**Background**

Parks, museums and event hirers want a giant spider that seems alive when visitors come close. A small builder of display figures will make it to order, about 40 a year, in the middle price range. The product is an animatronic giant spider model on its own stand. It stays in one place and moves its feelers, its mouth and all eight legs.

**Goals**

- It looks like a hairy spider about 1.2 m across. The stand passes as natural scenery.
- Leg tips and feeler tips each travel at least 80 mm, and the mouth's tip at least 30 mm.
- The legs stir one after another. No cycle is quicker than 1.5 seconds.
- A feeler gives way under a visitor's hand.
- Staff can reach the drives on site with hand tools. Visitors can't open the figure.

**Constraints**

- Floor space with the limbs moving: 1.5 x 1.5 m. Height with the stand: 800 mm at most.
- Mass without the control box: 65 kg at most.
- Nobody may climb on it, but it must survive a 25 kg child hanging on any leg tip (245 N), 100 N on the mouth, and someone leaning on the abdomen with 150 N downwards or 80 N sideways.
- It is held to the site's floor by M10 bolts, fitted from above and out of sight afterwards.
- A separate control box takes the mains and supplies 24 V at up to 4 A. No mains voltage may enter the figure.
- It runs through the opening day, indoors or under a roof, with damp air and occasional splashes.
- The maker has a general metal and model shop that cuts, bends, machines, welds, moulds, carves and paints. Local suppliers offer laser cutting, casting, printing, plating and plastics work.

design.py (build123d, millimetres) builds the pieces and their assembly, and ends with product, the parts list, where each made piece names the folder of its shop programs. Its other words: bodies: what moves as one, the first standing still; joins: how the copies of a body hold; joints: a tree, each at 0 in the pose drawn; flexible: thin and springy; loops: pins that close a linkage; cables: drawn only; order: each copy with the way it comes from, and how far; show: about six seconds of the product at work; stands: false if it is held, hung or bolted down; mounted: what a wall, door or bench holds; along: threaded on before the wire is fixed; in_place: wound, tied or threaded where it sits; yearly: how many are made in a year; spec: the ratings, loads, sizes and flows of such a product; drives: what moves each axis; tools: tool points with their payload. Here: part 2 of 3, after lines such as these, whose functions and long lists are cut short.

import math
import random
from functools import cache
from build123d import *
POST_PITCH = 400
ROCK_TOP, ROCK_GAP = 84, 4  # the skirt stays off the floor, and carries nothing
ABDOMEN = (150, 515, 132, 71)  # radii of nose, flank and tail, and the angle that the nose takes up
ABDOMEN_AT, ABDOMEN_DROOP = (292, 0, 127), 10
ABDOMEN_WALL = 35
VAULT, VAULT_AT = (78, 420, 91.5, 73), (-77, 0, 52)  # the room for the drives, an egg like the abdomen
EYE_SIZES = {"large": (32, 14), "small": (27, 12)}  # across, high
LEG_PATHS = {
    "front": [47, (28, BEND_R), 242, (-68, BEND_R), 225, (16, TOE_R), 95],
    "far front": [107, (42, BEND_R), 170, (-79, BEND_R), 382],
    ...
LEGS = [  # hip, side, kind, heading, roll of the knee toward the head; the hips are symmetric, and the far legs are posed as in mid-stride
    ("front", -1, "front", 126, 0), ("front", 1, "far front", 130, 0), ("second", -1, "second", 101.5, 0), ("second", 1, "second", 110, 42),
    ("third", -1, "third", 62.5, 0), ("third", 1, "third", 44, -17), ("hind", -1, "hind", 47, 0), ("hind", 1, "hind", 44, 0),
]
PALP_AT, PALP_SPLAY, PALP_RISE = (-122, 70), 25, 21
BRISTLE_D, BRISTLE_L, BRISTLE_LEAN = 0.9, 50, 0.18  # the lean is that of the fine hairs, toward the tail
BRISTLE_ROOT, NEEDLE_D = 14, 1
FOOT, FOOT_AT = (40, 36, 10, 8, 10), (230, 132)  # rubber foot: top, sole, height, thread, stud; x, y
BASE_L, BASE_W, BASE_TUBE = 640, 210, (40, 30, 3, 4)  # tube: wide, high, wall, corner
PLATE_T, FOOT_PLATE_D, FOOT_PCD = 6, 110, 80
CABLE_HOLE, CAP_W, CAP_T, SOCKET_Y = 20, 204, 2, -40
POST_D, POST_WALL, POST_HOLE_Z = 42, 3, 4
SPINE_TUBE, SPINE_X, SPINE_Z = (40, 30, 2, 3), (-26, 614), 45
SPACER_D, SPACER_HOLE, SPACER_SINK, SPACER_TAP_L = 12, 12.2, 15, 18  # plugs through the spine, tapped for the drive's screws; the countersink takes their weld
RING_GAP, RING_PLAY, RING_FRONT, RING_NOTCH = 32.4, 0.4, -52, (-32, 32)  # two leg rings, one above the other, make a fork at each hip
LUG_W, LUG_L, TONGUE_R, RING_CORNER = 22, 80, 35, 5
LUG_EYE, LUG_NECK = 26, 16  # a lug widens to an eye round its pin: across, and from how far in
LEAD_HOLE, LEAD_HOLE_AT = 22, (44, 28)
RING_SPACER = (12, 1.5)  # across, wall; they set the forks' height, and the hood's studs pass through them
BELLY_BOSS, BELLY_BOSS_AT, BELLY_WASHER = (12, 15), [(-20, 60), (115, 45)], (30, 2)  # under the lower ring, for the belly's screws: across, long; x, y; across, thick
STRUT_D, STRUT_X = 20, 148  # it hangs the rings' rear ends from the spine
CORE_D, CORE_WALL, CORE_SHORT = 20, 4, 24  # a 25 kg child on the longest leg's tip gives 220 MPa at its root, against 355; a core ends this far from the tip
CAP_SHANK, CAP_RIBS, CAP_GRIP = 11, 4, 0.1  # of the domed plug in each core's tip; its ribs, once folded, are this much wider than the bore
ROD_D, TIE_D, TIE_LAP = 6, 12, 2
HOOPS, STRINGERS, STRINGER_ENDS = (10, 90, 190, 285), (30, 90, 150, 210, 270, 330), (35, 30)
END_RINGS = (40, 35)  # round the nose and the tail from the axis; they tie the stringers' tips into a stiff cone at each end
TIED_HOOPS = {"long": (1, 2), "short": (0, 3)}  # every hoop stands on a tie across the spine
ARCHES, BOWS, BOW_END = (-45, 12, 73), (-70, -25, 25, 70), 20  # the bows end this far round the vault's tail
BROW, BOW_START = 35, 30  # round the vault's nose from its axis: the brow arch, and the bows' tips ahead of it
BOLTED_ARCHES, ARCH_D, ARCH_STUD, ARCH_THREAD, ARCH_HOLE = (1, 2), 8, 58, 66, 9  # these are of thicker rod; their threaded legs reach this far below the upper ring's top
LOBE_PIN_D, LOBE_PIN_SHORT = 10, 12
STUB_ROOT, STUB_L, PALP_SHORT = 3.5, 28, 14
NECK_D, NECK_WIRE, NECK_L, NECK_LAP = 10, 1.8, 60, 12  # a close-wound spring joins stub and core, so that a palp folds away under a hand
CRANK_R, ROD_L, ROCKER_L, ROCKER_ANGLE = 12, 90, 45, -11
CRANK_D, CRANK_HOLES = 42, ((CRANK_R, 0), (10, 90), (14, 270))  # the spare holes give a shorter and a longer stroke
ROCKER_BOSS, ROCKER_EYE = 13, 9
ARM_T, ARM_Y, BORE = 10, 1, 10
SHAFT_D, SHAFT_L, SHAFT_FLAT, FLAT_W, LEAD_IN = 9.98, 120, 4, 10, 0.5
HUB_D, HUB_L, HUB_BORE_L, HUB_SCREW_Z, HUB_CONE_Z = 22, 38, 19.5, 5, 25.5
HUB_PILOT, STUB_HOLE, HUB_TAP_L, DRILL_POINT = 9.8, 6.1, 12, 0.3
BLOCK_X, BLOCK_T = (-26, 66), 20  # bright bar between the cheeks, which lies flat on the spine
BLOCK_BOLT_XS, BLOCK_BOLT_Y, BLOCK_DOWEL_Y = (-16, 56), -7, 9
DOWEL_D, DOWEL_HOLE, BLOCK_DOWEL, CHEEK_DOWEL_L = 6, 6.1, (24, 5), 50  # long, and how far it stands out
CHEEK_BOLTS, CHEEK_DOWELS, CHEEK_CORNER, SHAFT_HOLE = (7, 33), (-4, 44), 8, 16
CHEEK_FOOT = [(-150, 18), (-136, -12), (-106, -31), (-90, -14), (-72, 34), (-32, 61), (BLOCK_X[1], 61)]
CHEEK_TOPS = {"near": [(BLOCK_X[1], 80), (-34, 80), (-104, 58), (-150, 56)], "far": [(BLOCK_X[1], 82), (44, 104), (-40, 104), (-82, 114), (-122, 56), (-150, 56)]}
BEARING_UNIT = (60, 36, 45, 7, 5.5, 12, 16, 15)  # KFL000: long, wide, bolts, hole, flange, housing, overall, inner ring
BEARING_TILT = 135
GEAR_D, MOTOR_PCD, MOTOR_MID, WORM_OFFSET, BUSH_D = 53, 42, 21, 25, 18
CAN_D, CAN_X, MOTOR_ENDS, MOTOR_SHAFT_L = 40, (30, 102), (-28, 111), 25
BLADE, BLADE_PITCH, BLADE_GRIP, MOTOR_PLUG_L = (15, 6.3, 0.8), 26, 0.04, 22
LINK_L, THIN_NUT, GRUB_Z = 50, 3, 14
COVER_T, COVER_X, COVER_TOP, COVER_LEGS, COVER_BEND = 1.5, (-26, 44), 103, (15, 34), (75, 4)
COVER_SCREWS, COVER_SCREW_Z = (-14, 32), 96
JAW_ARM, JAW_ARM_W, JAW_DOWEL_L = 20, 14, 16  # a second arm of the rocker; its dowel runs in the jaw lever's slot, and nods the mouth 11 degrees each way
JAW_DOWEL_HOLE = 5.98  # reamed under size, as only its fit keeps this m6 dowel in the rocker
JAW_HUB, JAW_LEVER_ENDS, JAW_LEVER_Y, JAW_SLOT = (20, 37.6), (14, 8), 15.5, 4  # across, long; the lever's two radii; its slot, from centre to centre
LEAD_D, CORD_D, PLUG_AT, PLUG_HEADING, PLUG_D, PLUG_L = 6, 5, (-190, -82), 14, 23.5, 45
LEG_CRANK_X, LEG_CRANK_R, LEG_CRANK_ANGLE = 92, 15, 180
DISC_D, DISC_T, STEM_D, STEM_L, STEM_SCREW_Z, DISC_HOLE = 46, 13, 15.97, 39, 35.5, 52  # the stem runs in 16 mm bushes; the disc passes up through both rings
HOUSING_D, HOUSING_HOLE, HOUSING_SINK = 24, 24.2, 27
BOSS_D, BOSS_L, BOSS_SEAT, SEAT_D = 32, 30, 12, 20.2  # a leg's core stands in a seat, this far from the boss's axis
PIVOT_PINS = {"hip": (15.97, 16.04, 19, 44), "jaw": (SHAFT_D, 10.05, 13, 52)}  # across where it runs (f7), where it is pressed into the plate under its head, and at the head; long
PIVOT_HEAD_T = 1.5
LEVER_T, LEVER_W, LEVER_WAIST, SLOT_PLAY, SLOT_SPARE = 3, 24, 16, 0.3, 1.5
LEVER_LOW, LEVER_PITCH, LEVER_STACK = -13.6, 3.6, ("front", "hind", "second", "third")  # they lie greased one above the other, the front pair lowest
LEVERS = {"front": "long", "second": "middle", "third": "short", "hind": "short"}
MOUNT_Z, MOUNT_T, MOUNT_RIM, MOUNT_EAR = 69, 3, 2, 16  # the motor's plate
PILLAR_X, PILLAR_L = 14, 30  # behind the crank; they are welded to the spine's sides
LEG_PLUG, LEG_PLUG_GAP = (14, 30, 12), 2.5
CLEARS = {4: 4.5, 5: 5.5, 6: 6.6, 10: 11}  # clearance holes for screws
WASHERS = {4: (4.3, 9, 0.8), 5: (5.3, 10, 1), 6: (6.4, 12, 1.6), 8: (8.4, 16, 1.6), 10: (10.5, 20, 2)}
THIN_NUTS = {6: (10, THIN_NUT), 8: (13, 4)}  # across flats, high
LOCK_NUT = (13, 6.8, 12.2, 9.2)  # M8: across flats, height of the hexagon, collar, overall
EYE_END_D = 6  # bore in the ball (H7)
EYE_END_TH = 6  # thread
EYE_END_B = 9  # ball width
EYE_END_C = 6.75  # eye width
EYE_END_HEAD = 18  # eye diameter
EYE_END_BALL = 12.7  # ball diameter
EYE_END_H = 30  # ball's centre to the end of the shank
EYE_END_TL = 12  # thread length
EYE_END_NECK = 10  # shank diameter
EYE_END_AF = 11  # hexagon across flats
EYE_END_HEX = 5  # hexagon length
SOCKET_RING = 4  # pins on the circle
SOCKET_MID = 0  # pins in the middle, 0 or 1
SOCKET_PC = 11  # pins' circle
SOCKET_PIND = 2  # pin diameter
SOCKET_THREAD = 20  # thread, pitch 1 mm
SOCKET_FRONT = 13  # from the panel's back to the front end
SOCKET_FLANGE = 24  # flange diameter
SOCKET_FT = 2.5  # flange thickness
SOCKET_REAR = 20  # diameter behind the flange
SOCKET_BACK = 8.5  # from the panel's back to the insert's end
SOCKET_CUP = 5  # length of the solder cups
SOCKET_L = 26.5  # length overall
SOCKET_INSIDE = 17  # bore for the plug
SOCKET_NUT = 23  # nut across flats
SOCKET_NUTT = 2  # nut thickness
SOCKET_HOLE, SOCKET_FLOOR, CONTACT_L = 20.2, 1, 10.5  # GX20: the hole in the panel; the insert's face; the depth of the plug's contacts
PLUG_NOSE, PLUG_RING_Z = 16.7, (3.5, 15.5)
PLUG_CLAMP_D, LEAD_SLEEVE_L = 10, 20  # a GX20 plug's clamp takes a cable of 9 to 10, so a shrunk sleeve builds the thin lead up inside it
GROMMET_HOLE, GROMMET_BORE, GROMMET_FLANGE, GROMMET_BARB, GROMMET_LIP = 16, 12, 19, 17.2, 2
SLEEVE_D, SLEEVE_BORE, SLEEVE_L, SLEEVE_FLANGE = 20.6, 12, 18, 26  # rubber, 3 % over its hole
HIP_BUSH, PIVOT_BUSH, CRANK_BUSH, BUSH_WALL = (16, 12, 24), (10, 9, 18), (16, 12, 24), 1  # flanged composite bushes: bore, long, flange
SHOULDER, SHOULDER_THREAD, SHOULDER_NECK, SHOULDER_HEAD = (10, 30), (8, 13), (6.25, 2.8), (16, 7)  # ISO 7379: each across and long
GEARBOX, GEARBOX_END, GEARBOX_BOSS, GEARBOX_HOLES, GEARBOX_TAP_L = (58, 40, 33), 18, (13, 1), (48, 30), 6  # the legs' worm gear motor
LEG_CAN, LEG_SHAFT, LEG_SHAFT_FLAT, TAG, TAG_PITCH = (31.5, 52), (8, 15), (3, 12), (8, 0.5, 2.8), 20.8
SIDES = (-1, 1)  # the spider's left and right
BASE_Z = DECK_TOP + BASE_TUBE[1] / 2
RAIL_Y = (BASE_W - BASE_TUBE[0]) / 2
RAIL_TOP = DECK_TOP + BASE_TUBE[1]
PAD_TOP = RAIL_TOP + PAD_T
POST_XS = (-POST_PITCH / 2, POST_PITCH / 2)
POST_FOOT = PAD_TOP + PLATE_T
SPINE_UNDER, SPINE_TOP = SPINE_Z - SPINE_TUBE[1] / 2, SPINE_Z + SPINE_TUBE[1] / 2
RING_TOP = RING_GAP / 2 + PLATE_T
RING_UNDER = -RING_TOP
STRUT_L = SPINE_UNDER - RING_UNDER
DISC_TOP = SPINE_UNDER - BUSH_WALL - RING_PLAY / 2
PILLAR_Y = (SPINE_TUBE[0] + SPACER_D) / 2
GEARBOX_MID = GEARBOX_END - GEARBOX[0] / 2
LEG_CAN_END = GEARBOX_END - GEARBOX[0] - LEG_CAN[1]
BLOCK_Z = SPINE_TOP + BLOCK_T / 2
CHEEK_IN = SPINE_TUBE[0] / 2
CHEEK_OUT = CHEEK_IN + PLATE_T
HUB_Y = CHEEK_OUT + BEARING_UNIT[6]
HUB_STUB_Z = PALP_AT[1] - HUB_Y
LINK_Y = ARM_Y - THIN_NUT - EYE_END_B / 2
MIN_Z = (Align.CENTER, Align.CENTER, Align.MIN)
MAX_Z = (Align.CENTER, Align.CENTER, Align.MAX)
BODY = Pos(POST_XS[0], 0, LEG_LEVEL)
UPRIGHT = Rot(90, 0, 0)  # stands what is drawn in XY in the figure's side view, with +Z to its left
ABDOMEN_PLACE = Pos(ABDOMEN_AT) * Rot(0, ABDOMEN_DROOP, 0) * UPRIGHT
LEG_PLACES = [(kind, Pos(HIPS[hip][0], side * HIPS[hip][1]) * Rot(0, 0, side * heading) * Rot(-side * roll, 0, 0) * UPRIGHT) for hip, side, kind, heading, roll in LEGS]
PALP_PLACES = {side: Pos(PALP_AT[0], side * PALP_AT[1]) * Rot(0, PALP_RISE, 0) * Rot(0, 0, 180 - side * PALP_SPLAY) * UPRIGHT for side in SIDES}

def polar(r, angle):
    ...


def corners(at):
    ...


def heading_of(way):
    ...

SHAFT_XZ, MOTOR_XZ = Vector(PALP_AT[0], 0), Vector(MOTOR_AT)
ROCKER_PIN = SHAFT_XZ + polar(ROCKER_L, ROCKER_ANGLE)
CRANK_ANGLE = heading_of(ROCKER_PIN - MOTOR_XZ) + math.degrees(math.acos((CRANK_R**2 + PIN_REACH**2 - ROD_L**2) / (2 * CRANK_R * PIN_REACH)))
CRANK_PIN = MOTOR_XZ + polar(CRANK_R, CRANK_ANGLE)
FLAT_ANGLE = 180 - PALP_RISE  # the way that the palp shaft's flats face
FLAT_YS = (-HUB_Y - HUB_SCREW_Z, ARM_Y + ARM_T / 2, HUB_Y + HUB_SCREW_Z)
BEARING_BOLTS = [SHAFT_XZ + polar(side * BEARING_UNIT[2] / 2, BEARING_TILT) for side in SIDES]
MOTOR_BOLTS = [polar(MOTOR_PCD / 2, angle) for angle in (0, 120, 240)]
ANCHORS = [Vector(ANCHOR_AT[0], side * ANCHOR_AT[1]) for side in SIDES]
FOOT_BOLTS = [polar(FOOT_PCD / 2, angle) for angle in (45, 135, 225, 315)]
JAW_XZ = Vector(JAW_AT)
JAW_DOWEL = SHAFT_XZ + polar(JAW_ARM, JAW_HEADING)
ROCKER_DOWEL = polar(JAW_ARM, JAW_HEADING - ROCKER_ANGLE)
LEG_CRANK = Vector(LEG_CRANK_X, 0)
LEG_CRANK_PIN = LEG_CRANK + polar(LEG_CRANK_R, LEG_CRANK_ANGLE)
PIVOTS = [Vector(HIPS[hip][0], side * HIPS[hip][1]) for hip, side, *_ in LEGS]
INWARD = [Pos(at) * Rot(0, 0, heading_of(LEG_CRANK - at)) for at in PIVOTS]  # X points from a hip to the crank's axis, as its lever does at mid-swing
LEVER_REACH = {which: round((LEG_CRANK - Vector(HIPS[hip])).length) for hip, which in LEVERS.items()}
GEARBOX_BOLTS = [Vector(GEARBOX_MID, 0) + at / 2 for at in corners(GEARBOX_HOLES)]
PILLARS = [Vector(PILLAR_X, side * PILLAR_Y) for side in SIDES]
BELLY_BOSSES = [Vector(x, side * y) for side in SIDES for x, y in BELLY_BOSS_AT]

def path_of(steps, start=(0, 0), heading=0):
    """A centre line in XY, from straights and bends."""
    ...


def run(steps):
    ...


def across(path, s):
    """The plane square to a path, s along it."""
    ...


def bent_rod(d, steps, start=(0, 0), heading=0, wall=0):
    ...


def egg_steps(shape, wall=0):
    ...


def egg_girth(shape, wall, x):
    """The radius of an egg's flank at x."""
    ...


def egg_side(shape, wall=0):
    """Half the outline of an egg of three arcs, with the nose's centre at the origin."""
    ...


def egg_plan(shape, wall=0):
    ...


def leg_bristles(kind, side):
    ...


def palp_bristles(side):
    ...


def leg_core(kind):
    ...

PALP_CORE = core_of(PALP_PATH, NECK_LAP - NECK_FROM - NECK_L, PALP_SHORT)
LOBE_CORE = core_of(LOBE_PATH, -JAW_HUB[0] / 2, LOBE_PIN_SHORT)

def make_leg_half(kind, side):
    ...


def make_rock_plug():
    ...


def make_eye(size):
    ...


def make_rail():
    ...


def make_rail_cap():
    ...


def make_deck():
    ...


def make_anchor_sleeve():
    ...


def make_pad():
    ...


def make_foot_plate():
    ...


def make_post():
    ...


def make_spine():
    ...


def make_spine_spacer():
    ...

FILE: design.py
def make_leg_ring():
    with BuildPart() as ring:
        with BuildSketch() as plan:
            add(Pos(VAULT_AT[0], 0) * egg_plan(VAULT, 2))
            split(bisect_by=Plane.YZ.offset(RING_FRONT))
            with Locations(*(place * Pos(LUG_L / 2, 0) for place in INWARD)):  # a lug for each hip
                SlotCenterToCenter(LUG_L, LUG_W)
            with Locations(INWARD):  # and its eye
                add(tapered_link(LUG_NECK, LUG_EYE / 2, LUG_W / 2))
            with Locations((STRUT_X, 0)):  # the tongue for the strut
                Circle(TONGUE_R)
            with Locations((RING_NOTCH[0], 0)):  # open in front for the linkage
                RectangleRounded(POST_PITCH, 2 * RING_NOTCH[1], 12, align=(Align.MAX, Align.CENTER), mode=Mode.SUBTRACT)
            fillet([corner for corner in plan.vertices() if is_sharp(plan.face(), corner)], RING_CORNER)
            Circle((POST_D + RING_PLAY) / 2, mode=Mode.SUBTRACT)
            with Locations((STRUT_X, 0)):
                Circle((STRUT_D + RING_PLAY) / 2, mode=Mode.SUBTRACT)
            with Locations(LEG_CRANK):
                Circle(DISC_HOLE / 2, mode=Mode.SUBTRACT)
            with Locations(*((LEAD_HOLE_AT[0], side * LEAD_HOLE_AT[1]) for side in SIDES)):
                Circle(LEAD_HOLE / 2, mode=Mode.SUBTRACT)
            with Locations(HOOD_STUDS):
                Circle(ARCH_HOLE / 2, mode=Mode.SUBTRACT)
            with Locations(PIVOTS):
                Circle(HIP_BUSH[0] / 2, mode=Mode.SUBTRACT)  # H7
        extrude(amount=PLATE_T)
    return ring.part


def is_sharp(face, corner):
    ways = [edge % end for edge in face.edges() for end in (0, 1) if (edge @ end - Vector(corner)).length < 0.001]
    return ways[0].cross(ways[1]).length > 0.1


def make_ring_spacer():
    d, wall = RING_SPACER
    with BuildPart() as spacer:
        Cylinder(d / 2, RING_GAP)
        Hole(d / 2 - wall)
    return spacer.part


def make_belly_boss():
    with BuildPart() as boss:
        Cylinder(BELLY_BOSS[0] / 2, BELLY_BOSS[1], align=MAX_Z)
        Hole(3)  # M6
    return boss.part


def make_belly_washer():
    with BuildPart() as washer:
        Cylinder(BELLY_WASHER[0] / 2, BELLY_WASHER[1], align=MAX_Z)
        Hole(CLEARS[6] / 2)
    return washer.part


def straight_rod(d, length):
    with BuildPart() as rod:
        Cylinder(d / 2, length)
    return rod.part


def make_strut():
    return straight_rod(STRUT_D, STRUT_L)


def make_leg_core(kind):
    return bent_rod(CORE_D, *leg_core(kind), CORE_WALL)


def make_lobe_pin():
    return bent_rod(LOBE_PIN_D, *LOBE_CORE)


def make_palp_stub():
    return straight_rod(ROD_D, STUB_L)


def make_palp_core():
    return bent_rod(ROD_D, *PALP_CORE)


def vault_girth(wall, x):
    """The radius of the vault's flank, or of its round tail, at x."""
    side = egg_side(VAULT, wall)
    behind = x - VAULT_AT[0] - (side @ 1).X + VAULT[2] - wall
    return math.sqrt((VAULT[2] - wall) ** 2 - behind**2) if x - VAULT_AT[0] > (side.edges()[-1] @ 0).X else egg_girth(VAULT, wall, x - VAULT_AT[0])


HOOP_RS = [egg_girth(ABDOMEN, ABDOMEN_WALL + 1.5 * ROD_D, x) for x in HOOPS]
ARCH_DS = [ARCH_D if k in BOLTED_ARCHES else ROD_D for k in range(len(ARCHES))]
ARCH_RS = [round(vault_girth(ROD_D + d / 2, x), 2) for x, d in zip(ARCHES, ARCH_DS)]
HOOD_STUDS = [Vector(ARCHES[k], side * ARCH_RS[k]) for k in BOLTED_ARCHES for side in SIDES]


def make_hoop(k):
    with BuildPart() as hoop:
        Torus(HOOP_RS[k], ROD_D / 2)
    return hoop.part


def end_ring_at(k):
    """The ring at the nose or the tail, inside the stringers: its place along the abdomen, and its radius."""
    side = egg_side(ABDOMEN, ABDOMEN_WALL + 1.5 * ROD_D)
    tip, r = side @ k, ABDOMEN[2 * k] - ABDOMEN_WALL - 1.5 * ROD_D
    at = polar(r, END_RINGS[k])
    return tip.X - SIDES[k] * (r - at.X), at.Y


def make_end_ring(k):
    with BuildPart() as ring:
        Torus(end_ring_at(k)[1], ROD_D / 2)
    return ring.part


def tie_at(k):
    """A tie lies on the spine, against the back of a hoop: its place in the abdomen."""
    x, droop = HOOPS[k] + (ROD_D + TIE_D) / 2, polar(1, ABDOMEN_DROOP)
    return x, (SPINE_TOP + TIE_D / 2 - ABDOMEN_AT[2] + x * droop.Y) / droop.X


def tie_length(which):
    return max(round(2 * (math.sqrt(HOOP_RS[k] ** 2 - tie_at(k)[1] ** 2) + TIE_LAP)) for k in TIED_HOOPS[which])


def make_tie(which):
    return straight_rod(TIE_D, tie_length(which))


def stringer_path():
    (nose, r1), flank, (tail, r3) = egg_steps(ABDOMEN, ABDOMEN_WALL + ROD_D / 2)
    return [(nose + STRINGER_ENDS[0], r1), flank, (tail + STRINGER_ENDS[1], r3)], polar(r1, 180 - STRINGER_ENDS[0]), 90 - STRINGER_ENDS[0]


def make_stringer():
    return bent_rod(ROD_D, *stringer_path())


def arch_path(k):
    stud = ARCH_STUD if k in BOLTED_ARCHES else 0  # M8
    leg = VAULT_AT[2] - RING_TOP + stud
    return [leg, (-180, ARCH_RS[k]), leg], (-ARCH_RS[k], -stud), 90


def make_arch(k):
    return bent_rod(ARCH_DS[k], *arch_path(k))


def bow_path():
    """From the brow up round the nose, and back over the arches."""
    (nose, r1), flank, (_, r3) = egg_steps(VAULT, ROD_D / 2)
    return [(nose + BOW_START, r1), flank, (-BOW_END, r3)], polar(r1, 180 - BOW_START), 90 - BOW_START


def make_bow():
    return bent_rod(ROD_D, *bow_path())


BROW_AT = polar(VAULT[0] - ROD_D - ARCH_D / 2, 180 - BROW)  # along the vault's axis, and its radius
BROW_PATH = [(-180, BROW_AT.Y)], (-BROW_AT.Y, 0), 90


def make_brow_arch():
    return bent_rod(ARCH_D, *BROW_PATH)


# ================================================================ Drive of palps and mouth
def make_drive_block():
    with BuildPart() as block:
        with Locations((BLOCK_X[0], 0)):
            Box(BLOCK_X[1] - BLOCK_X[0], 2 * CHEEK_IN, BLOCK_T, align=(Align.MIN, Align.CENTER, Align.CENTER))
        for y, d in ((BLOCK_BOLT_Y, CLEARS[6]), (BLOCK_DOWEL_Y, DOWEL_D)):  # down into the spine
            with Locations(*((x, y) for x in BLOCK_BOLT_XS)):
                Hole(d / 2)
        for xs, d in ((CHEEK_BOLTS, CLEARS[6]), (CHEEK_DOWELS, DOWEL_D)):  # from cheek to cheek
            with Locations(*(Pos(x, 0) * UPRIGHT for x in xs)):
                Hole(d / 2)
    return block.part


def make_cheek(which):
    with BuildPart() as cheek:
        with BuildSketch() as plate:
            Polygon(*CHEEK_FOOT, *CHEEK_TOPS[which], align=None)
            fillet(plate.vertices(), CHEEK_CORNER)
            with Locations(SHAFT_XZ):
                Circle(SHAFT_HOLE / 2, mode=Mode.SUBTRACT)
            with Locations(JAW_XZ):
                Circle(BORE / 2, mode=Mode.SUBTRACT)  # H7
            with Locations(BEARING_BOLTS):
                Circle(3, mode=Mode.SUBTRACT)  # M6, for a KFL000 flange
            with Locations(*((x, BLOCK_Z) for x in CHEEK_DOWELS)):
                Circle(DOWEL_D / 2, mode=Mode.SUBTRACT)  # H7
            with Locations(*((x, BLOCK_Z) for x in CHEEK_BOLTS)):
                Circle(3 if which == "far" else CLEARS[6] / 2, mode=Mode.SUBTRACT)  # M6, and its clearance
            if which == "far":
                with Locations(MOTOR_XZ):
                    Circle(BUSH_D / 2 + 0.15, mode=Mode.SUBTRACT)  # centres the motor
                    with Locations(MOTOR_BOLTS):
                        Circle(CLEARS[5] / 2, mode=Mode.SUBTRACT)
                with Locations(*((x, COVER_SCREW_Z) for x in COVER_SCREWS)):
                    Circle(2, mode=Mode.SUBTRACT)  # M4
        extrude(amount=PLATE_T)
    return cheek.part


def set_screw_place(angle):
    """Z points out from an arm's bore, along its set screw."""
    return Pos(0, 0, ARM_T / 2) * Rot(0, 0, angle) * Rot(0, 90, 0)


def arm(outline, pins, screw_angle, dowels=()):
    with BuildPart() as lever:
        extrude(outline, ARM_T, dir=(0, 0, 1))
        with Locations((0, 0, ARM_T)):
            CounterSinkHole(BORE / 2, BORE / 2 + LEAD_IN, counter_sink_angle=90)
        with Locations(pins):
            Cylinder(3, ARM_T, align=MIN_Z, mode=Mode.SUBTRACT)  # M6
        for at in dowels:
            with Locations(at):
                Cylinder(JAW_DOWEL_HOLE / 2, ARM_T, align=MIN_Z, mode=Mode.SUBTRACT)
        with Locations(set_screw_place(screw_angle)):
            Cylinder(2.5, CRANK_D, align=MIN_Z, mode=Mode.SUBTRACT)  # M5
    return lever.part


def crank_outline():
    with BuildSketch() as outline:
        Circle(CRANK_D / 2)
    return outline.sketch


def make_crank():
    return arm(crank_outline(), [polar(r, angle) for r, angle in CRANK_HOLES], 180)


def tapered_link(length, big, small):
    """Two round ends and the tangents between them."""
    lean = math.degrees(math.acos((big - small) / length))
    end = Vector(length, 0)
    with BuildSketch() as outline:
        with BuildLine():
            ThreePointArc(polar(big, lean), (-big, 0), polar(big, -lean))
            Line(polar(big, -lean), end + polar(small, -lean))
            ThreePointArc(end + polar(small, -lean), (length + small, 0), end + polar(small, lean))
            Line(end + polar(small, lean), polar(big, lean))
        make_face()
    return outline.sketch


def rocker_outline():
    with BuildSketch() as outline:
        add(tapered_link(ROCKER_L, ROCKER_BOSS, ROCKER_EYE))
        with Locations(ROCKER_DOWEL / 2):
            SlotCenterToCenter(JAW_ARM, JAW_ARM_W, rotation=heading_of(ROCKER_DOWEL))
    return outline.sketch


def make_rocker():
    return arm(rocker_outline(), [(ROCKER_L, 0)], FLAT_ANGLE - ROCKER_ANGLE, [ROCKER_DOWEL])


def bushed_boss(d, length, bush):
    """Bored H7 for two flanged bushes, with a lead-in at each end."""
    bore = bush[0] + 2 * BUSH_WALL
    with BuildPart() as boss:
        Cylinder(d / 2, length)
        with Locations(*(Rot(90 - side * 90, 0, 0) * Pos(0, 0, length / 2) for side in SIDES)):
            CounterSinkHole(bore / 2, bore / 2 + BUSH_WALL, length / 2, counter_sink_angle=90)
    return boss.part


def make_jaw_hub():
    return bushed_boss(*JAW_HUB, PIVOT_BUSH)


def make_jaw_lever():
    reach = (JAW_DOWEL - JAW_XZ).length + 1
    with BuildPart() as lever:
        with BuildSketch():
            add(tapered_link(reach + JAW_SLOT / 2, *JAW_LEVER_ENDS))
            Circle((JAW_HUB[0] + RING_PLAY) / 2, mode=Mode.SUBTRACT)
            with Locations((reach, 0)):
                SlotCenterToCenter(JAW_SLOT, DOWEL_D + SLOT_PLAY, mode=Mode.SUBTRACT)
        extrude(amount=LEVER_T)
    return lever.part


def make_pivot_pin(which):
    """The head's underside lies on z = 0, and the pin points to +Z."""
    d, press, head, long = PIVOT_PINS[which]
    r, thick, grip = d / 2, PIVOT_HEAD_T, PLATE_T - LEAD_IN
    with BuildPart() as pin:
        with BuildSketch(Plane.XZ):
            Polygon((0, -thick), (head / 2, -thick), (head / 2, 0), (press / 2, 0), (press / 2, grip), (r, grip), (r, long - LEAD_IN), (r - LEAD_IN, long), (0, long), align=None)
        revolve(axis=Axis.Z)
    return pin.part


def make_palp_shaft():
    with BuildPart() as shaft:
        Cylinder(SHAFT_D / 2, SHAFT_L)  # f7, slides into 10 mm bearing units
        chamfer(shaft.edges().filter_by(GeomType.CIRCLE), LEAD_IN)
        with Locations(*((SHAFT_FLAT, 0, -y) for y in FLAT_YS)):
            Box(BORE, BORE, FLAT_W, align=(Align.MIN, Align.CENTER, Align.CENTER), mode=Mode.SUBTRACT)
    return shaft.part


HUB_TIP_R = HUB_D / 2 - (HUB_L - HUB_CONE_Z) * math.tan(math.radians(PALP_SPLAY))  # the cone is square to the stub
HUB_STUB = Pos(0, 0, HUB_STUB_Z) * Rot(0, 90 - PALP_SPLAY, 0)


def make_palp_hub():
    floor = HUB_BORE_L + 0.5
    with BuildPart() as hub:
        with BuildSketch(Plane.XZ):
            Polygon((BORE / 2 + LEAD_IN, 0), (HUB_D / 2 - LEAD_IN, 0), (HUB_D / 2, LEAD_IN), (HUB_D / 2, HUB_CONE_Z), (HUB_TIP_R, HUB_L), (0, HUB_L),
                    (0, floor + DRILL_POINT * HUB_PILOT), (HUB_PILOT / 2, floor), (HUB_PILOT / 2, HUB_BORE_L), (BORE / 2, HUB_BORE_L), (BORE / 2, LEAD_IN), align=None)
        revolve(axis=Axis.Z)
        with Locations((0, 0, HUB_L)):  # M4, for the screw that holds the stub
            Cylinder(2, HUB_TAP_L, align=MAX_Z, mode=Mode.SUBTRACT)
            Cylinder(1.65, HUB_L / 2, align=MAX_Z, mode=Mode.SUBTRACT)
        with Locations(HUB_STUB * Pos(0, 0, -STUB_ROOT - 0.5)):
            Cylinder(STUB_HOLE / 2, HUB_D, align=MIN_Z, mode=Mode.SUBTRACT)
            Cone(0, STUB_HOLE / 2, DRILL_POINT * STUB_HOLE, align=MAX_Z, mode=Mode.SUBTRACT)
        with Locations(Pos(0, 0, HUB_SCREW_Z) * Rot(0, 90, 0)):  # M5
            Cylinder(2.5, HUB_D, align=MIN_Z, mode=Mode.SUBTRACT)
    return hub.part


def make_splash_cover():
    """The flange lies in XY, from its top edge on y = 0; the roof bends up."""
    (flange, roof), (angle, radius) = COVER_LEGS, COVER_BEND
    path = path_of([flange, (angle, radius + COVER_T / 2), roof], (0, COVER_T / 2))
    with BuildPart() as cover:
        with BuildSketch(Plane.XZ):
            with Locations((0, COVER_T / 2)):
                Rectangle(COVER_X[1] - COVER_X[0], COVER_T)
        sweep(path=Plane.YZ * path)
        with Locations(*((x - sum(COVER_X) / 2, COVER_TOP - COVER_SCREW_Z) for x in COVER_SCREWS)):
            Cylinder(CLEARS[4] / 2, 4 * COVER_T, mode=Mode.SUBTRACT)
    return cover.part


# ================================================================ Drive of the legs
def make_hip_boss():
    with BuildPart() as boss:
        add(bushed_boss(BOSS_D, BOSS_L, HIP_BUSH))
        with BuildSketch(Plane.YZ.offset(BOSS_SEAT)):
            Circle(SEAT_D / 2)
        extrude(amount=BOSS_D, mode=Mode.SUBTRACT)
    return boss.part


def make_leg_lever(which):
    """Its hollow root lies against a hip's boss, and its slot takes the crank pin."""
    reach, slot = LEVER_REACH[which], 2 * (LEG_CRANK_R + SLOT_SPARE)
    with BuildPart() as lever:
        with BuildSketch():
            Polygon((0, LEVER_W / 2), (0, -LEVER_W / 2), (reach - slot / 2, -LEVER_WAIST / 2), (reach - slot / 2, LEVER_WAIST / 2), align=None)
            Circle(BOSS_D / 2, mode=Mode.SUBTRACT)
            with Locations((reach, 0)):
                SlotCenterToCenter(slot, LEVER_W)
                SlotCenterToCenter(slot, SHOULDER[0] + SLOT_PLAY, mode=Mode.SUBTRACT)
        extrude(amount=LEVER_T)
    return lever.part

def make_leg_crank():
    """The disc's top lies on z = 0, and its pin's hole toward +X."""
    r, bore = STEM_D / 2, LEG_SHAFT[0] / 2
    with BuildPart() as crank:
        with BuildSketch(Plane.XZ):
            Polygon((bore, -DISC_T), (DISC_D / 2, -DISC_T), (DISC_D / 2, 0), (r, 0), (r, STEM_L - LEAD_IN), (r - LEAD_IN, STEM_L), (bore + LEAD_IN, STEM_L), (bore, STEM_L - LEAD_IN), align=None)
        revolve(axis=Axis.Z)
        with Locations((LEG_CRANK_R, 0)):
            Cylinder(SHOULDER_THREAD[0] / 2, DISC_T, align=MAX_Z, mode=Mode.SUBTRACT)  # M8
        with Locations(Pos(0, 0, STEM_SCREW_Z) * Rot(-90, 0, 0)):
            Cylinder(2, STEM_D, align=MIN_Z, mode=Mode.SUBTRACT)  # M4
    return crank.part


def make_crank_housing():
    return bushed_boss(HOUSING_D, SPINE_TUBE[1], CRANK_BUSH)


def make_motor_pillar():
    with BuildPart() as pillar:
        Cylinder(SPACER_D / 2, PILLAR_L, align=MAX_Z)
        Hole(2.5)
        Hole(3, SPACER_TAP_L)  # M6
    return pillar.part


def make_motor_plate():
    with BuildPart() as plate:
        with BuildSketch():
            with Locations((-GEARBOX_MID, 0)):
                RectangleRounded(GEARBOX[0] + 2 * MOUNT_RIM, GEARBOX[1] + 2 * MOUNT_RIM, RING_CORNER)
            with Locations((PILLAR_X, 0)):
                SlotCenterToCenter(2 * PILLAR_Y, MOUNT_EAR, rotation=90)
            Circle((GEARBOX_BOSS[0] + 1) / 2, mode=Mode.SUBTRACT)
            with Locations(*((-at.X, at.Y) for at in GEARBOX_BOLTS)):
                Circle(CLEARS[4] / 2, mode=Mode.SUBTRACT)
            with Locations(PILLARS):
                Circle(CLEARS[6] / 2, mode=Mode.SUBTRACT)
        extrude(amount=MOUNT_T)
    return plate.part


# ================================================================ Bought parts
def make_leg_gearbox():
    """The mounting face lies on z = 0, the output points to +Z and the can to -X."""
    with BuildPart() as gearbox:
        with Locations((GEARBOX_MID, 0)):
            Box(*GEARBOX, align=MAX_Z)
        fillet(gearbox.edges().filter_by(Axis.Z), 3)
        Cylinder(GEARBOX_BOSS[0] / 2, GEARBOX_BOSS[1], align=MIN_Z)
        Hole(LEG_SHAFT[0] / 2 + 0.05)
        with Locations(GEARBOX_BOLTS):
            Cylinder(2, GEARBOX_TAP_L, align=MAX_Z, mode=Mode.SUBTRACT)  # M4
    return gearbox.part


def make_leg_motor():
    with BuildPart() as motor:
        with Locations(Pos(LEG_CAN_END, 0, -GEARBOX[2] / 2) * Rot(0, 90, 0)):
            Cylinder(LEG_CAN[0] / 2, LEG_CAN[1], align=MIN_Z)
            fillet(motor.faces().sort_by(Axis.X)[0].edges(), 1.5)
            Cylinder(6.3, 2.4, align=MAX_Z)  # the rear bearing
    return motor.part


def make_leg_motor_tags(grip=0):
    with BuildPart() as tags:
        with Locations(*((LEG_CAN_END - TAG[0] / 2, side * TAG_PITCH / 2, -GEARBOX[2] / 2) for side in SIDES)):
            Box(TAG[0], TAG[1] - grip, TAG[2])
    return tags.part


def make_leg_motor_shaft():
    (d, out), (flat, long) = LEG_SHAFT, LEG_SHAFT_FLAT
    with BuildPart() as shaft:
        with Locations((0, 0, out)):
            Cylinder(d / 2, out + GEARBOX[2], align=MAX_Z)
        chamfer(shaft.edges().filter_by(GeomType.CIRCLE), 0.4)
        with Locations((flat, 0, out)):
            Box(d, d, long, align=(Align.MIN, Align.CENTER, Align.MAX), mode=Mode.SUBTRACT)
    return shaft.part


LEG_PLUG_MID = Vector(LEG_CAN_END - LEG_PLUG_GAP - LEG_PLUG[0] / 2, 0, -GEARBOX[2] / 2)


def make_leg_motor_plug():
    with BuildPart() as plug:
        with Locations(LEG_PLUG_MID):
            Box(*LEG_PLUG)
            fillet(plug.edges().filter_by(Axis.X), 2)
            Cylinder(CORD_D / 2, LEG_PLUG[2], align=MIN_Z, mode=Mode.SUBTRACT)
        add(make_leg_motor_tags(BLADE_GRIP), mode=Mode.SUBTRACT)
    return plug.part


def make_flanged_bush(bore, long, flange):
    """The flange's underside lies on z = 0."""
    with BuildPart() as bush:
        Cylinder(bore / 2 + BUSH_WALL, long - BUSH_WALL, align=MAX_Z)
        chamfer(bush.edges().group_by(Axis.Z)[0], 0.3)
        Cylinder(flange / 2, BUSH_WALL, align=MIN_Z)
        Hole(bore / 2)
        fillet(bush.edges().group_by(Axis.Z)[-1].sort_by(SortBy.RADIUS)[0], 0.9 * BUSH_WALL)
    return bush.part


def make_shoulder_screw():
    """The shoulder's end lies on z = 0, and the thread points to -Z."""
    with BuildPart() as screw:
        with Locations((0, 0, -SHOULDER_NECK[1])):
            add(make_stud(SHOULDER_THREAD[0], SHOULDER_THREAD[1] - SHOULDER_NECK[1]))
        Cylinder(SHOULDER_NECK[0] / 2, SHOULDER_NECK[1], align=MAX_Z)
        Cylinder(SHOULDER[0] / 2, SHOULDER[1], align=MIN_Z)
        with Locations((0, 0, SHOULDER[1])):
            Cylinder(SHOULDER_HEAD[0] / 2, SHOULDER_HEAD[1], align=MIN_Z)
        chamfer(screw.edges().group_by(Axis.Z)[-1], 0.6)
        with BuildSketch(Plane.XY.offset(SHOULDER[1] + SHOULDER_HEAD[1])):
            RegularPolygon(2.5, 6, major_radius=False)
        extrude(amount=-4.2, mode=Mode.SUBTRACT)
    return screw.part


def make_gearmotor():
    """The mounting face lies on z = 0, the output points to +Z and the can to +X."""
    worm = Plane.YZ.shift_origin((0, -WORM_OFFSET, -MOTOR_MID))
    with BuildPart() as motor:
        with Locations((0, 0, -MOTOR_MID - 7)):
            Cylinder(GEAR_D / 2, 18, align=MIN_Z)
            Cylinder(11, 3.5, align=MAX_Z)
            Cylinder(BUSH_D / 2, MOTOR_MID + 10, align=MIN_Z)
        with Locations(MOTOR_BOLTS):
            Cylinder(5, 14, align=MAX_Z)
            Cylinder(2.5, 10, align=MAX_Z, mode=Mode.SUBTRACT)  # M5
        with BuildSketch(worm.offset(MOTOR_ENDS[0])):
            Circle(9)
        extrude(amount=CAN_X[0] - MOTOR_ENDS[0])
        with BuildSketch(worm.offset(CAN_X[0] - 2)):
            RectangleRounded(43, CAN_D, 14)
        extrude(amount=4)
        with BuildSketch(worm.offset(CAN_X[0])):
            Circle(CAN_D / 2 - 0.25)
        extrude(amount=CAN_X[1] - CAN_X[0])
        with BuildSketch(worm.offset(CAN_X[1])):
            Circle(7)
        extrude(amount=MOTOR_ENDS[1] - CAN_X[1])
        add(motor_blades())
        with Locations((0, 0, -MOTOR_MID)):
            Cylinder(BORE / 2 + 0.02, 2 * MOTOR_MID, align=MIN_Z, mode=Mode.SUBTRACT)
    return motor.part


def motor_blades(grip=0):
    """6.3 mm blades, set square to each other so that the plug goes on one way only."""
    with BuildSketch(Plane.YZ.shift_origin((0, -WORM_OFFSET, -MOTOR_MID)).offset(CAN_X[1])) as tabs:
        for side in SIDES:
            with Locations((side * BLADE_PITCH / 2, 0)):
                Rectangle(BLADE[1], BLADE[2] - grip, rotation=45 + side * 45)
    return [Solid.extrude(face, (BLADE[0], 0, 0)) for face in tabs.sketch.faces()]


def make_motor_shaft():
    with BuildPart() as shaft:
        with Locations((0, 0, -MOTOR_MID)):
            Cylinder(SHAFT_D / 2, MOTOR_MID + MOTOR_SHAFT_L, align=MIN_Z)
        chamfer(shaft.edges().group_by(Axis.Z)[-1], LEAD_IN)
        with Locations((-SHAFT_FLAT, 0, MOTOR_SHAFT_L)):
            Box(BORE, BORE, ARM_T + 4, align=(Align.MAX, Align.CENTER, Align.MAX), mode=Mode.SUBTRACT)
    return shaft.part


def make_motor_plug():
    end = Plane.YZ.shift_origin((0, -WORM_OFFSET, -MOTOR_MID)).offset(CAN_X[1])
    with BuildPart() as plug:
        with BuildSketch(end):
            RectangleRounded(36, 18, 4)
        extrude(amount=MOTOR_PLUG_L)
        with Locations(end.location):
            Cylinder(7.5, 10, align=MIN_Z, mode=Mode.SUBTRACT)
            Cylinder(LEAD_D / 2, MOTOR_PLUG_L, align=MIN_Z, mode=Mode.SUBTRACT)
        add(motor_blades(BLADE_GRIP), mode=Mode.SUBTRACT)
    return plug.part


def make_bearing_housing():
    long, wide, bolts, hole, flange, high, _, ring = BEARING_UNIT
    with BuildPart() as housing:
        with BuildSketch():
            for angle in (0, 180):
                add(tapered_link(bolts / 2, wide / 2, (long - bolts) / 2), rotation=angle)
        extrude(amount=flange)
        Cylinder(wide / 2 - 2, high, align=MIN_Z)
        with Locations((0, 0, high)):
            Cylinder(13, 1, align=MAX_Z, mode=Mode.SUBTRACT)  # the seal lies a little deep
        Hole(ring / 2 + 0.05)
        with GridLocations(bolts, 0, 2, 1):
            Hole(hole / 2)
    return housing.part


def make_bearing_ring():
    overall, ring = BEARING_UNIT[6:]
    with BuildPart() as inner:
        with Locations((0, 0, overall)):
            Cylinder(ring / 2, overall - 1, align=MAX_Z)
        Hole(BORE / 2)
        with Locations(Pos(0, 0, GRUB_Z) * Rot(0, 90, 0)):  # M3, for its grub screw
            Cylinder(1.5, ring, align=MIN_Z, mode=Mode.SUBTRACT)
    return inner.part


def make_eye_end_body():
    with BuildPart() as body:
        with Locations(Location((0, 0, 0), (90, 0, 0))):
            Cylinder(EYE_END_HEAD / 2, EYE_END_C)
        fillet(body.edges().filter_by(GeomType.CIRCLE), EYE_END_C * 0.15)
        with Locations((0, 0, -EYE_END_H)):
            Cylinder(EYE_END_NECK / 2, EYE_END_H - EYE_END_BALL / 4 - EYE_END_HEAD / 4, align=(Align.CENTER, Align.CENTER, Align.MIN))
        with BuildSketch(Plane.XY.offset(-EYE_END_H)):
            RegularPolygon(EYE_END_AF / 2, 6, major_radius=False)
        extrude(amount=EYE_END_HEX)
        with Locations((0, 0, -EYE_END_H)):
            Cylinder(EYE_END_TH / 2, EYE_END_TL, align=(Align.CENTER, Align.CENTER, Align.MIN), mode=Mode.SUBTRACT)  # tapped
        with Locations(Location((0, EYE_END_C / 2, 0), (90, 0, 0)), Location((0, -EYE_END_C / 2, 0), (90, 0, 0))):
            Cylinder(EYE_END_BALL * 0.35 + EYE_END_HEAD * 0.15, EYE_END_C * 0.1, mode=Mode.SUBTRACT)  # the race lies a little below the eye's faces
        Sphere(EYE_END_BALL / 2 + 0.03, mode=Mode.SUBTRACT)
    return body.part


def make_eye_end_ball():
    with BuildPart() as ball:
        Sphere(EYE_END_BALL / 2)
        Box(EYE_END_BALL, EYE_END_B, EYE_END_BALL, mode=Mode.INTERSECT)
        with Locations(Location((0, 0, 0), (90, 0, 0))):
            Cylinder(EYE_END_D / 2, EYE_END_B, mode=Mode.SUBTRACT)
    return ball.part


def make_stud(d, length):
    with BuildPart() as stud:
        Cylinder(d / 2, length, align=MAX_Z)
        chamfer(stud.edges().group_by(Axis.Z)[0], d / 10)
    return stud.part


def make_cap_screw(d, length, head, key):
    with BuildPart() as screw:
        add(make_stud(d, length))
        Cylinder(head / 2, d, align=MIN_Z)
        chamfer(screw.edges().group_by(Axis.Z)[-1], d / 12)
        with BuildSketch(Plane.XY.offset(d)):
            RegularPolygon(key / 2, 6, major_radius=False)
        extrude(amount=-0.55 * d, mode=Mode.SUBTRACT)
    return screw.part


def make_set_screw(d, length):
    with BuildPart() as screw:
        add(make_stud(d, length))
        with BuildSketch():
            RegularPolygon(d / 4, 6, major_radius=False)
        extrude(amount=-0.4 * d, mode=Mode.SUBTRACT)
    return screw.part


def make_thin_nut(d):
    flats, high = THIN_NUTS[d]
    with BuildPart() as nut:
        with BuildSketch():
            RegularPolygon(flats / 2, 6, major_radius=False)
            Circle(d / 2, mode=Mode.SUBTRACT)
        extrude(amount=high)
    return nut.part


def make_washer(d):
    bore, outside, thick = WASHERS[d]
    with BuildPart() as washer:
        Cylinder(outside / 2, thick, align=MIN_Z)
        Hole(bore / 2)
    return washer.part


def make_lock_nut():
    flats, hexagon, collar, high = LOCK_NUT
    with BuildPart() as nut:
        with BuildSketch():
            RegularPolygon(flats / 2, 6, major_radius=False)
        extrude(amount=hexagon)
        Cylinder(collar / 2, high, align=MIN_Z)
        chamfer(nut.edges().group_by(Axis.Z)[-1], 0.9)
        Hole(ARCH_D / 2)
    return nut.part


def make_dowel(length):
    with BuildPart() as dowel:
        Cylinder(DOWEL_D / 2, length, align=MIN_Z)
        chamfer(dowel.edges().filter_by(GeomType.CIRCLE), DOWEL_D / 10)
    return dowel.part


def make_core_cap():
    """The tube's end lies on z = 0, under the dome. The thin ribs are sold oversize, and are drawn as the bore folds them."""
    bore = CORE_D / 2 - CORE_WALL
    with BuildPart() as cap:
        Sphere(CORE_D / 2, arc_size1=0, align=MIN_Z)
        Cylinder(bore - 1, CAP_SHANK, align=MAX_Z)
        with Locations(*((0, 0, -CAP_SHANK * (k + 1) / (CAP_RIBS + 1)) for k in range(CAP_RIBS))):
            Cylinder(bore + CAP_GRIP / 2, 1)
    return cap.part


def make_palp_spring():
    with BuildPart() as spring:
        Cylinder(NECK_D / 2, NECK_L, align=MIN_Z)
        Hole(NECK_D / 2 - NECK_WIRE)
    return spring.part


def make_foot_stud():
    with BuildPart() as stud:
        Cylinder(FOOT[3] / 2, FOOT[4], align=MIN_Z)
        chamfer(stud.edges().group_by(Axis.Z)[-1], 0.6)
        Cylinder(FOOT[0] / 2 - 1, 2, align=MAX_Z)
    return stud.part


def make_foot_rubber():
    with BuildPart() as foot:
        Cone(FOOT[1] / 2, FOOT[0] / 2, FOOT[2], align=MAX_Z)
        fillet(foot.edges().group_by(Axis.Z)[0], 1.5)
        Cylinder(FOOT[0] / 2 - 1, 2, align=MAX_Z, mode=Mode.SUBTRACT)
    return foot.part


def make_grommet():
    """The panel's outer face lies on z = 0; the tapered barb snaps through it."""
    hole, bore, flange, barb, tip = GROMMET_HOLE / 2, GROMMET_BORE / 2, GROMMET_FLANGE / 2, GROMMET_BARB / 2, -POST_WALL - GROMMET_LIP
    with BuildPart() as grommet:
        with BuildSketch(Plane.XZ):
            Polygon((bore, GROMMET_LIP), (bore, tip), (hole - LEAD_IN, tip), (barb, -POST_WALL), (hole, -POST_WALL), (hole, 0), (flange, 0), (flange - LEAD_IN, GROMMET_LIP), align=None)
        revolve(axis=Axis.Z)
    return grommet.part


def make_cable_sleeve():
    """The flange's inner face lies on z = 0; the sleeve lines the holes in pad and foot plate."""
    with BuildPart() as sleeve:
        Cylinder(SLEEVE_D / 2, SLEEVE_L, align=MIN_Z)
        chamfer(sleeve.edges().group_by(Axis.Z)[-1], 2 * LEAD_IN)
        Cylinder(SLEEVE_FLANGE / 2, GROMMET_LIP, align=MAX_Z)
        Hole(SLEEVE_BORE / 2)
    return sleeve.part


def make_socket_shell():
    with BuildPart() as shell:
        with BuildSketch(Plane.XY.offset(-SOCKET_BACK)):
            Circle(SOCKET_REAR / 2)
        extrude(amount=SOCKET_BACK)
        with BuildSketch(Plane.XY.offset(-SOCKET_FT)):
            Circle(SOCKET_FLANGE / 2)
        extrude(amount=SOCKET_FT)
        with BuildSketch():
            Circle(SOCKET_THREAD / 2)
        extrude(amount=SOCKET_FRONT)
        chamfer(shell.faces().sort_by(Axis.Z)[-1].edges(), 0.4)
        Cylinder(SOCKET_INSIDE / 2, 3 * SOCKET_L, mode=Mode.SUBTRACT)
        with Locations((0, SOCKET_INSIDE / 2, 0)):  # the slot for the plug's key
            Box(2.2, 1.2, SOCKET_FRONT + 1, align=(Align.CENTER, Align.CENTER, Align.MIN), mode=Mode.SUBTRACT)
    return shell.part


def make_socket_insert():
    with BuildPart() as insert:
        with Locations((0, 0, -SOCKET_BACK)):
            Cylinder(SOCKET_INSIDE / 2 - 0.03, SOCKET_BACK + 1, align=(Align.CENTER, Align.CENTER, Align.MIN))
        with PolarLocations(SOCKET_PC / 2, SOCKET_RING, start_angle=90 + 180 / SOCKET_RING):
            Cylinder(SOCKET_PIND / 2 + 0.03, 3 * SOCKET_L, mode=Mode.SUBTRACT)
        if SOCKET_MID:
            Cylinder(SOCKET_PIND / 2 + 0.03, 3 * SOCKET_L, mode=Mode.SUBTRACT)
    return insert.part


def make_socket_pins():
    with BuildPart() as pins:
        with BuildSketch(Plane.XY.offset(-SOCKET_BACK - SOCKET_CUP)) as ends:
            with PolarLocations(SOCKET_PC / 2, SOCKET_RING, start_angle=90 + 180 / SOCKET_RING):
                Circle(SOCKET_PIND / 2)
            if SOCKET_MID:
                Circle(SOCKET_PIND / 2)
        extrude(amount=SOCKET_L - 2)
        chamfer(pins.faces().group_by(Axis.Z)[-1].edges(), 0.2 * SOCKET_PIND)
        with BuildSketch(Plane.XY.offset(-SOCKET_BACK - SOCKET_CUP)):  # hollow ends for the solder
            with PolarLocations(SOCKET_PC / 2, SOCKET_RING, start_angle=90 + 180 / SOCKET_RING):
                Circle(0.32 * SOCKET_PIND)
            if SOCKET_MID:
                Circle(0.32 * SOCKET_PIND)
        extrude(amount=SOCKET_CUP - 0.5, mode=Mode.SUBTRACT)
    return pins.part


def make_socket_nut():
    with BuildPart() as nut:
        with BuildSketch(Plane.XY.offset(2)):
            RegularPolygon(SOCKET_NUT / 2, 6, major_radius=False)
            Circle(SOCKET_THREAD / 2 + 0.04, mode=Mode.SUBTRACT)
        extrude(amount=SOCKET_NUTT)
    return nut.part


def make_lead_plug():
    """GX20: the mouth lies on z = 0, the lead leaves along +Z."""
    nose, stop, (low, high) = PLUG_NOSE / 2, SOCKET_FRONT - SOCKET_FLOOR, PLUG_RING_Z
    with BuildPart() as plug:
        with BuildSketch(Plane.XZ):
            Polygon((0, 0), (nose, 0), (nose, stop), (SOCKET_THREAD / 2, stop), (SOCKET_THREAD / 2, low), (PLUG_D / 2, low), (PLUG_D / 2, high),
                    (10.5, high), (10.5, 34), (7, 37), (7, PLUG_L), (0, PLUG_L), align=None)
        revolve(axis=Axis.Z)
        with Locations((0, 0, PLUG_L - 3.5)):  # the cable clamp
            Box(21, 5, 5)
        with Locations((0, 8.2)):  # the key
            Box(2, 1, 3.5, align=MIN_Z)
        with PolarLocations(SOCKET_PC / 2, SOCKET_RING, start_angle=90 + 180 / SOCKET_RING):  # the contacts
            Cylinder(SOCKET_PIND / 2, CONTACT_L, align=MIN_Z, mode=Mode.SUBTRACT)
        with Locations((0, 0, PLUG_L)):
            Cylinder(LEAD_D / 2, PLUG_L / 2, align=MAX_Z, mode=Mode.SUBTRACT)
            Cylinder(PLUG_CLAMP_D / 2, LEAD_SLEEVE_L, align=MAX_Z, mode=Mode.SUBTRACT)
    return plug.part


def make_lead_sleeve():
    """As shrunk onto the lead; its outer end lies on z = 0."""
    with BuildPart() as sleeve:
        Cylinder(PLUG_CLAMP_D / 2, LEAD_SLEEVE_L, align=MAX_Z)
        Hole(LEAD_D / 2)
    return sleeve.part


def make_bristle():
    with BuildPart() as bristle:
        with Locations((0, 0, -BRISTLE_ROOT)):
            Cylinder(BRISTLE_D / 2, BRISTLE_L, align=MIN_Z)
    return bristle.part


# ================================================================ Places
def side_place(at, y, angle=0):
    """A place in the drive: x and z from at, turned in the side view, with +Z to the spider's left."""
    return BODY * Pos(at.X, y, at.Y) * UPRIGHT * Rot(0, 0, angle)


PALP_NAMES = {-1: "Left palp", 1: "Right palp"}
FLIP = Rot(180, 0, 0)
MOTOR_PLACE = side_place(MOTOR_XZ, CHEEK_OUT)
CRANK_PLACE = side_place(MOTOR_XZ, ARM_Y, CRANK_ANGLE) * FLIP
ROCKER_PLACE = side_place(SHAFT_XZ, ARM_Y + ARM_T, ROCKER_ANGLE)
ROD_PLACE = side_place(ROCKER_PIN, LINK_Y, heading_of(CRANK_PIN - ROCKER_PIN))
ROD_ENDS = [ROD_PLACE, ROD_PLACE * Pos(ROD_L, 0) * Rot(0, 0, 180)]
EYE_TURN = Plane((0, 0, 0), x_dir=(0, -1, 0), z_dir=(-1, 0, 0)).location
BEARING_PLACES = [side_place(SHAFT_XZ, side * CHEEK_OUT, BEARING_TILT) * Rot(90 + side * 90, 0, 0) for side in SIDES]
HUB_PLACES = [side_place(SHAFT_XZ, side * HUB_Y, FLAT_ANGLE) * Rot(90 + side * 90, 0, 0) for side in SIDES]
COVER_PLACE = BODY * Pos(sum(COVER_X) / 2, CHEEK_OUT, COVER_TOP) * Rot(-90, 0, 0)
CAP_PLACE = Pos(BASE_L / 2, 0, BASE_Z) * Rot(0, 90, 0)
SOCKET_PLACE = CAP_PLACE * Pos(0, SOCKET_Y) * Rot(0, 0, 90)
BASE_PLUG_PLACE = SOCKET_PLACE * Pos(0, 0, SOCKET_FLOOR)
PLUG_PLACE = Pos(*PLUG_AT, ROCK_TOP + PLUG_D / 2) * Rot(0, 0, PLUG_HEADING) * Rot(0, 90, 0) * Rot(0, 0, 90)
FEET = [Pos(at.X, at.Y, FOOT[2]) for at in corners(FOOT_AT)]
BLOCK_SCREWS = [BODY * Pos(x, BLOCK_BOLT_Y, SPINE_TOP) for x in BLOCK_BOLT_XS]
HOOD_NUTS = [BODY * Pos(at.X, at.Y, RING_UNDER) * FLIP for at in HOOD_STUDS]
CORE_TIPS = [BODY * place * across(path_of(*leg_core(kind)), run(leg_core(kind)[0])).location for kind, place in LEG_PLACES]
FOOT_SCREWS = [Pos(x + at.X, at.Y, POST_FOOT) for x in POST_XS for at in FOOT_BOLTS]
STUB_SCREW_Z = HUB_STUB_Z + ROD_D / 2 / polar(1, PALP_SPLAY).X + 1.4 * math.tan(math.radians(PALP_SPLAY))
JAW_PLACE = side_place(JAW_XZ, 0)
BOSS_PLACES = [BODY * Pos(at) * Rot(0, 0, side * heading) for at, (_, side, _, heading, _) in zip(PIVOTS, LEGS)]
LEVER_PLACES = [BODY * Pos(at.X, at.Y, LEVER_LOW + LEVER_PITCH * (2 * LEVER_STACK.index(hip) + SIDES.index(side))) * Rot(0, 0, heading_of(LEG_CRANK_PIN - at))
                for at, (hip, side, *_) in zip(PIVOTS, LEGS)]
HOUSING_PLACE = BODY * Pos(LEG_CRANK_X, 0, SPINE_Z)
LEG_CRANK_PLACE = BODY * Pos(LEG_CRANK_X, 0, DISC_TOP) * Rot(0, 0, LEG_CRANK_ANGLE)
MOUNT_PLACE = BODY * Pos(LEG_CRANK_X, 0, MOUNT_Z)
LEG_MOTOR_PLACE = MOUNT_PLACE * Pos(0, 0, MOUNT_T) * Rot(0, 180, 0)
LEG_NAMES = [(f"{kind.capitalize()} leg", sum(k == kind for k, _ in LEG_PLACES[: n + 1])) for n, (kind, _) in enumerate(LEG_PLACES)]  # with the copy's number


def legs(kind):
    return [BODY * place for k, place in LEG_PLACES if k == kind]


def levers(which):
    return [place for (hip, *_), place in zip(LEGS, LEVER_PLACES) if LEVERS[hip] == which]


def bush_places(place, length):
    return [place * Rot(90 - side * 90, 0, 0) * Pos(0, 0, length / 2) for side in SIDES]


@cache
def bristles():
    """The covering that each bristle is planted in, and its place."""
    planted = []
    for (name, k), (kind, leg) in zip(LEG_NAMES, LEG_PLACES):
        planted += [(f"{name} {half}-{k}", BODY * leg * place) for half, side in (("A", 1), ("B", -1)) for place in leg_bristles(kind, side)]
    for side, name in PALP_NAMES.items():
        planted += [(f"{name} {half}-1", BODY * PALP_PLACES[side] * place) for half, way in (("inner", -side), ("outer", side)) for place in palp_bristles(way)]
    return planted


if __name__ == "__main__":
    rail, pad, foot_plate, post, leg_ring, ring_spacer = make_rail(), make_pad(), make_foot_plate(), make_post(), make_leg_ring(), make_ring_spacer()
    stringer, spacer, pillar, anchor_sleeve, rock_plug = make_stringer(), make_spine_spacer(), make_motor_pillar(), make_anchor_sleeve(), make_rock_plug()
    hip_boss, hip_pin = make_hip_boss(), make_pivot_pin("hip")
    belly_boss, belly_washer = make_belly_boss(), make_belly_washer()
    hip_bush, pivot_bush, crank_bush = make_flanged_bush(*HIP_BUSH), make_flanged_bush(*PIVOT_BUSH), make_flanged_bush(*CRANK_BUSH)
    leg_levers = {which: make_leg_lever(which) for which in LEVER_REACH}
    bow, stop_nut = make_bow(), make_thin_nut(ARCH_D)
    palp_hub, palp_stub, palp_spring, palp_core = make_palp_hub(), make_palp_stub(), make_palp_spring(), make_palp_core()
    core_cap, lock_nut, lead_plug, lead_sleeve = make_core_cap(), make_lock_nut(), make_lead_plug(), make_lead_sleeve()
    block_dowel, cheek_dowel, m6x35 = make_dowel(BLOCK_DOWEL[0]), make_dowel(CHEEK_DOWEL_L), make_cap_screw(6, 35, 10, 5)
    ties = {which: make_tie(which) for which in TIED_HOOPS}
    cores = {kind: make_leg_core(kind) for kind in LEG_PATHS}
    leg_halves = {(kind, side): make_leg_half(kind, side) for kind in LEG_PATHS for side in SIDES}
    eyes = {size: make_eye(size) for size in EYE_SIZES}
    housing, inner_ring, rod_end, ball, thin_nut = make_bearing_housing(), make_bearing_ring(), make_eye_end_body(), make_eye_end_ball(), make_thin_nut(6)
    foot_stud, foot_rubber, bristle = make_foot_stud(), make_foot_rubber(), make_bristle()
    m10x20, m6x55, m6x20, m6x12 = make_cap_screw(10, 20, 16, 8), make_cap_screw(6, 55, 10, 5), make_cap_screw(6, 20, 10, 5), make_cap_screw(6, 12, 10, 5)
    m5x16, m4x8, washers = make_cap_screw(5, 16, 8.5, 4), make_cap_screw(4, 8, 7, 3), {d: make_washer(d) for d in WASHERS}
    hub_screw, stub_screw, ring_screw = make_set_screw(5, 6), make_set_screw(4, 6), make_set_screw(3, 3)
    cage, hood = BODY * ABDOMEN_PLACE, BODY * Pos(VAULT_AT)
    assembly = Compound(children=[
        Pos(0, 0, FOOT[2]) * make_deck(),  # Deck-1
        *[Pos(at) * anchor_sleeve for at in ANCHORS],  # Anchor sleeve
        *[Pos(0, side * RAIL_Y, BASE_Z) * rail for side in SIDES],  # Rail
        CAP_PLACE * make_rail_cap(),  # Rail cap-1
        *[Pos(x, 0, RAIL_TOP) * pad for x in POST_XS],  # Pad
        *[place * foot_stud for place in FEET],  # Foot stud
        *[place * foot_rubber for place in FEET],  # Foot rubber
        *[Pos(x, 0, PAD_TOP) * foot_plate for x in POST_XS],  # Foot plate
        *[place * washers[10] for place in FOOT_SCREWS],  # Foot washer
        *[place * Pos(0, 0, WASHERS[10][2]) * m10x20 for place in FOOT_SCREWS],  # Foot screw
        *[Pos(x, 0, POST_FOOT) * post for x in POST_XS],  # Post
        BODY * Pos(0, 0, SPINE_Z) * make_spine(),  # Spine-1
        *[place * spacer for place in BLOCK_SCREWS],  # Spine spacer
        *[BODY * Pos(0, 0, z) * leg_ring for z in (RING_UNDER, RING_GAP / 2)],  # Leg ring
        *[BODY * Pos(at) * ring_spacer for at in HOOD_STUDS],  # Ring spacer
        *[BODY * Pos(at.X, at.Y, RING_UNDER) * belly_boss for at in BELLY_BOSSES],  # Belly boss
        *[BODY * Pos(at.X, at.Y, RING_UNDER - BELLY_BOSS[1]) * belly_washer for at in BELLY_BOSSES],  # Belly washer
        *[BODY * Pos(at.X, at.Y, RING_UNDER - BELLY_BOSS[1] - BELLY_WASHER[1]) * FLIP * m6x12 for at in BELLY_BOSSES],  # Belly screw
        BODY * Pos(STRUT_X, 0, RING_UNDER + STRUT_L / 2) * make_strut(),  # Strut-1
        HOUSING_PLACE * make_crank_housing(),  # Crank housing-1
        *[place * crank_bush for place in bush_places(HOUSING_PLACE, SPINE_TUBE[1])],  # Crank bush
        LEG_CRANK_PLACE * make_leg_crank(),  # Leg crank-1
        LEG_CRANK_PLACE * Pos(0, LEG_SHAFT_FLAT[0] + 5, STEM_SCREW_Z) * Rot(-90, 0, 0) * make_set_screw(4, 5),  # Stem screw-1
        LEG_CRANK_PLACE * Pos(LEG_CRANK_R, 0, -DISC_T) * FLIP * make_shoulder_screw(),  # Crank pin-1
        *[MOUNT_PLACE * Pos(at) * pillar for at in PILLARS],  # Motor pillar
        MOUNT_PLACE * make_motor_plate(),  # Motor plate-1
        *[MOUNT_PLACE * Pos(at.X, at.Y, MOUNT_T) * m6x12 for at in PILLARS],  # Pillar screw
        LEG_MOTOR_PLACE * make_leg_gearbox(),  # Leg gearbox-1
        LEG_MOTOR_PLACE * make_leg_motor(),  # Leg motor-1
        LEG_MOTOR_PLACE * make_leg_motor_tags(),  # Leg motor tags-1
        LEG_MOTOR_PLACE * Rot(0, 0, 90 - LEG_CRANK_ANGLE) * make_leg_motor_shaft(),  # Leg motor shaft-1
        LEG_MOTOR_PLACE * make_leg_motor_plug(),  # Leg motor plug-1
        *[LEG_MOTOR_PLACE * Pos(at.X, at.Y, MOUNT_T) * m4x8 for at in GEARBOX_BOLTS],  # Gearbox screw
        *[place * hip_boss for place in BOSS_PLACES],  # Hip boss
        *[at * hip_bush for place in BOSS_PLACES for at in bush_places(place, BOSS_L)],  # Hip bush
        *[at * pivot_bush for at in bush_places(JAW_PLACE, JAW_HUB[1])],  # Pivot bush
        *[BODY * Pos(at.X, at.Y, RING_UNDER) * hip_pin for at in PIVOTS],  # Hip pin
        *[place * leg_levers["long"] for place in levers("long")],  # Long lever
        *[place * leg_levers["middle"] for place in levers("middle")],  # Middle lever

        *[place * leg_levers["short"] for place in levers("short")],  # Short lever
        legs("front")[0] * cores["front"],  # Front leg core-1
        legs("far front")[0] * cores["far front"],  # Far front leg core-1
        *[place * cores["second"] for place in legs("second")],  # Second leg core
        *[place * cores["third"] for place in legs("third")],  # Third leg core
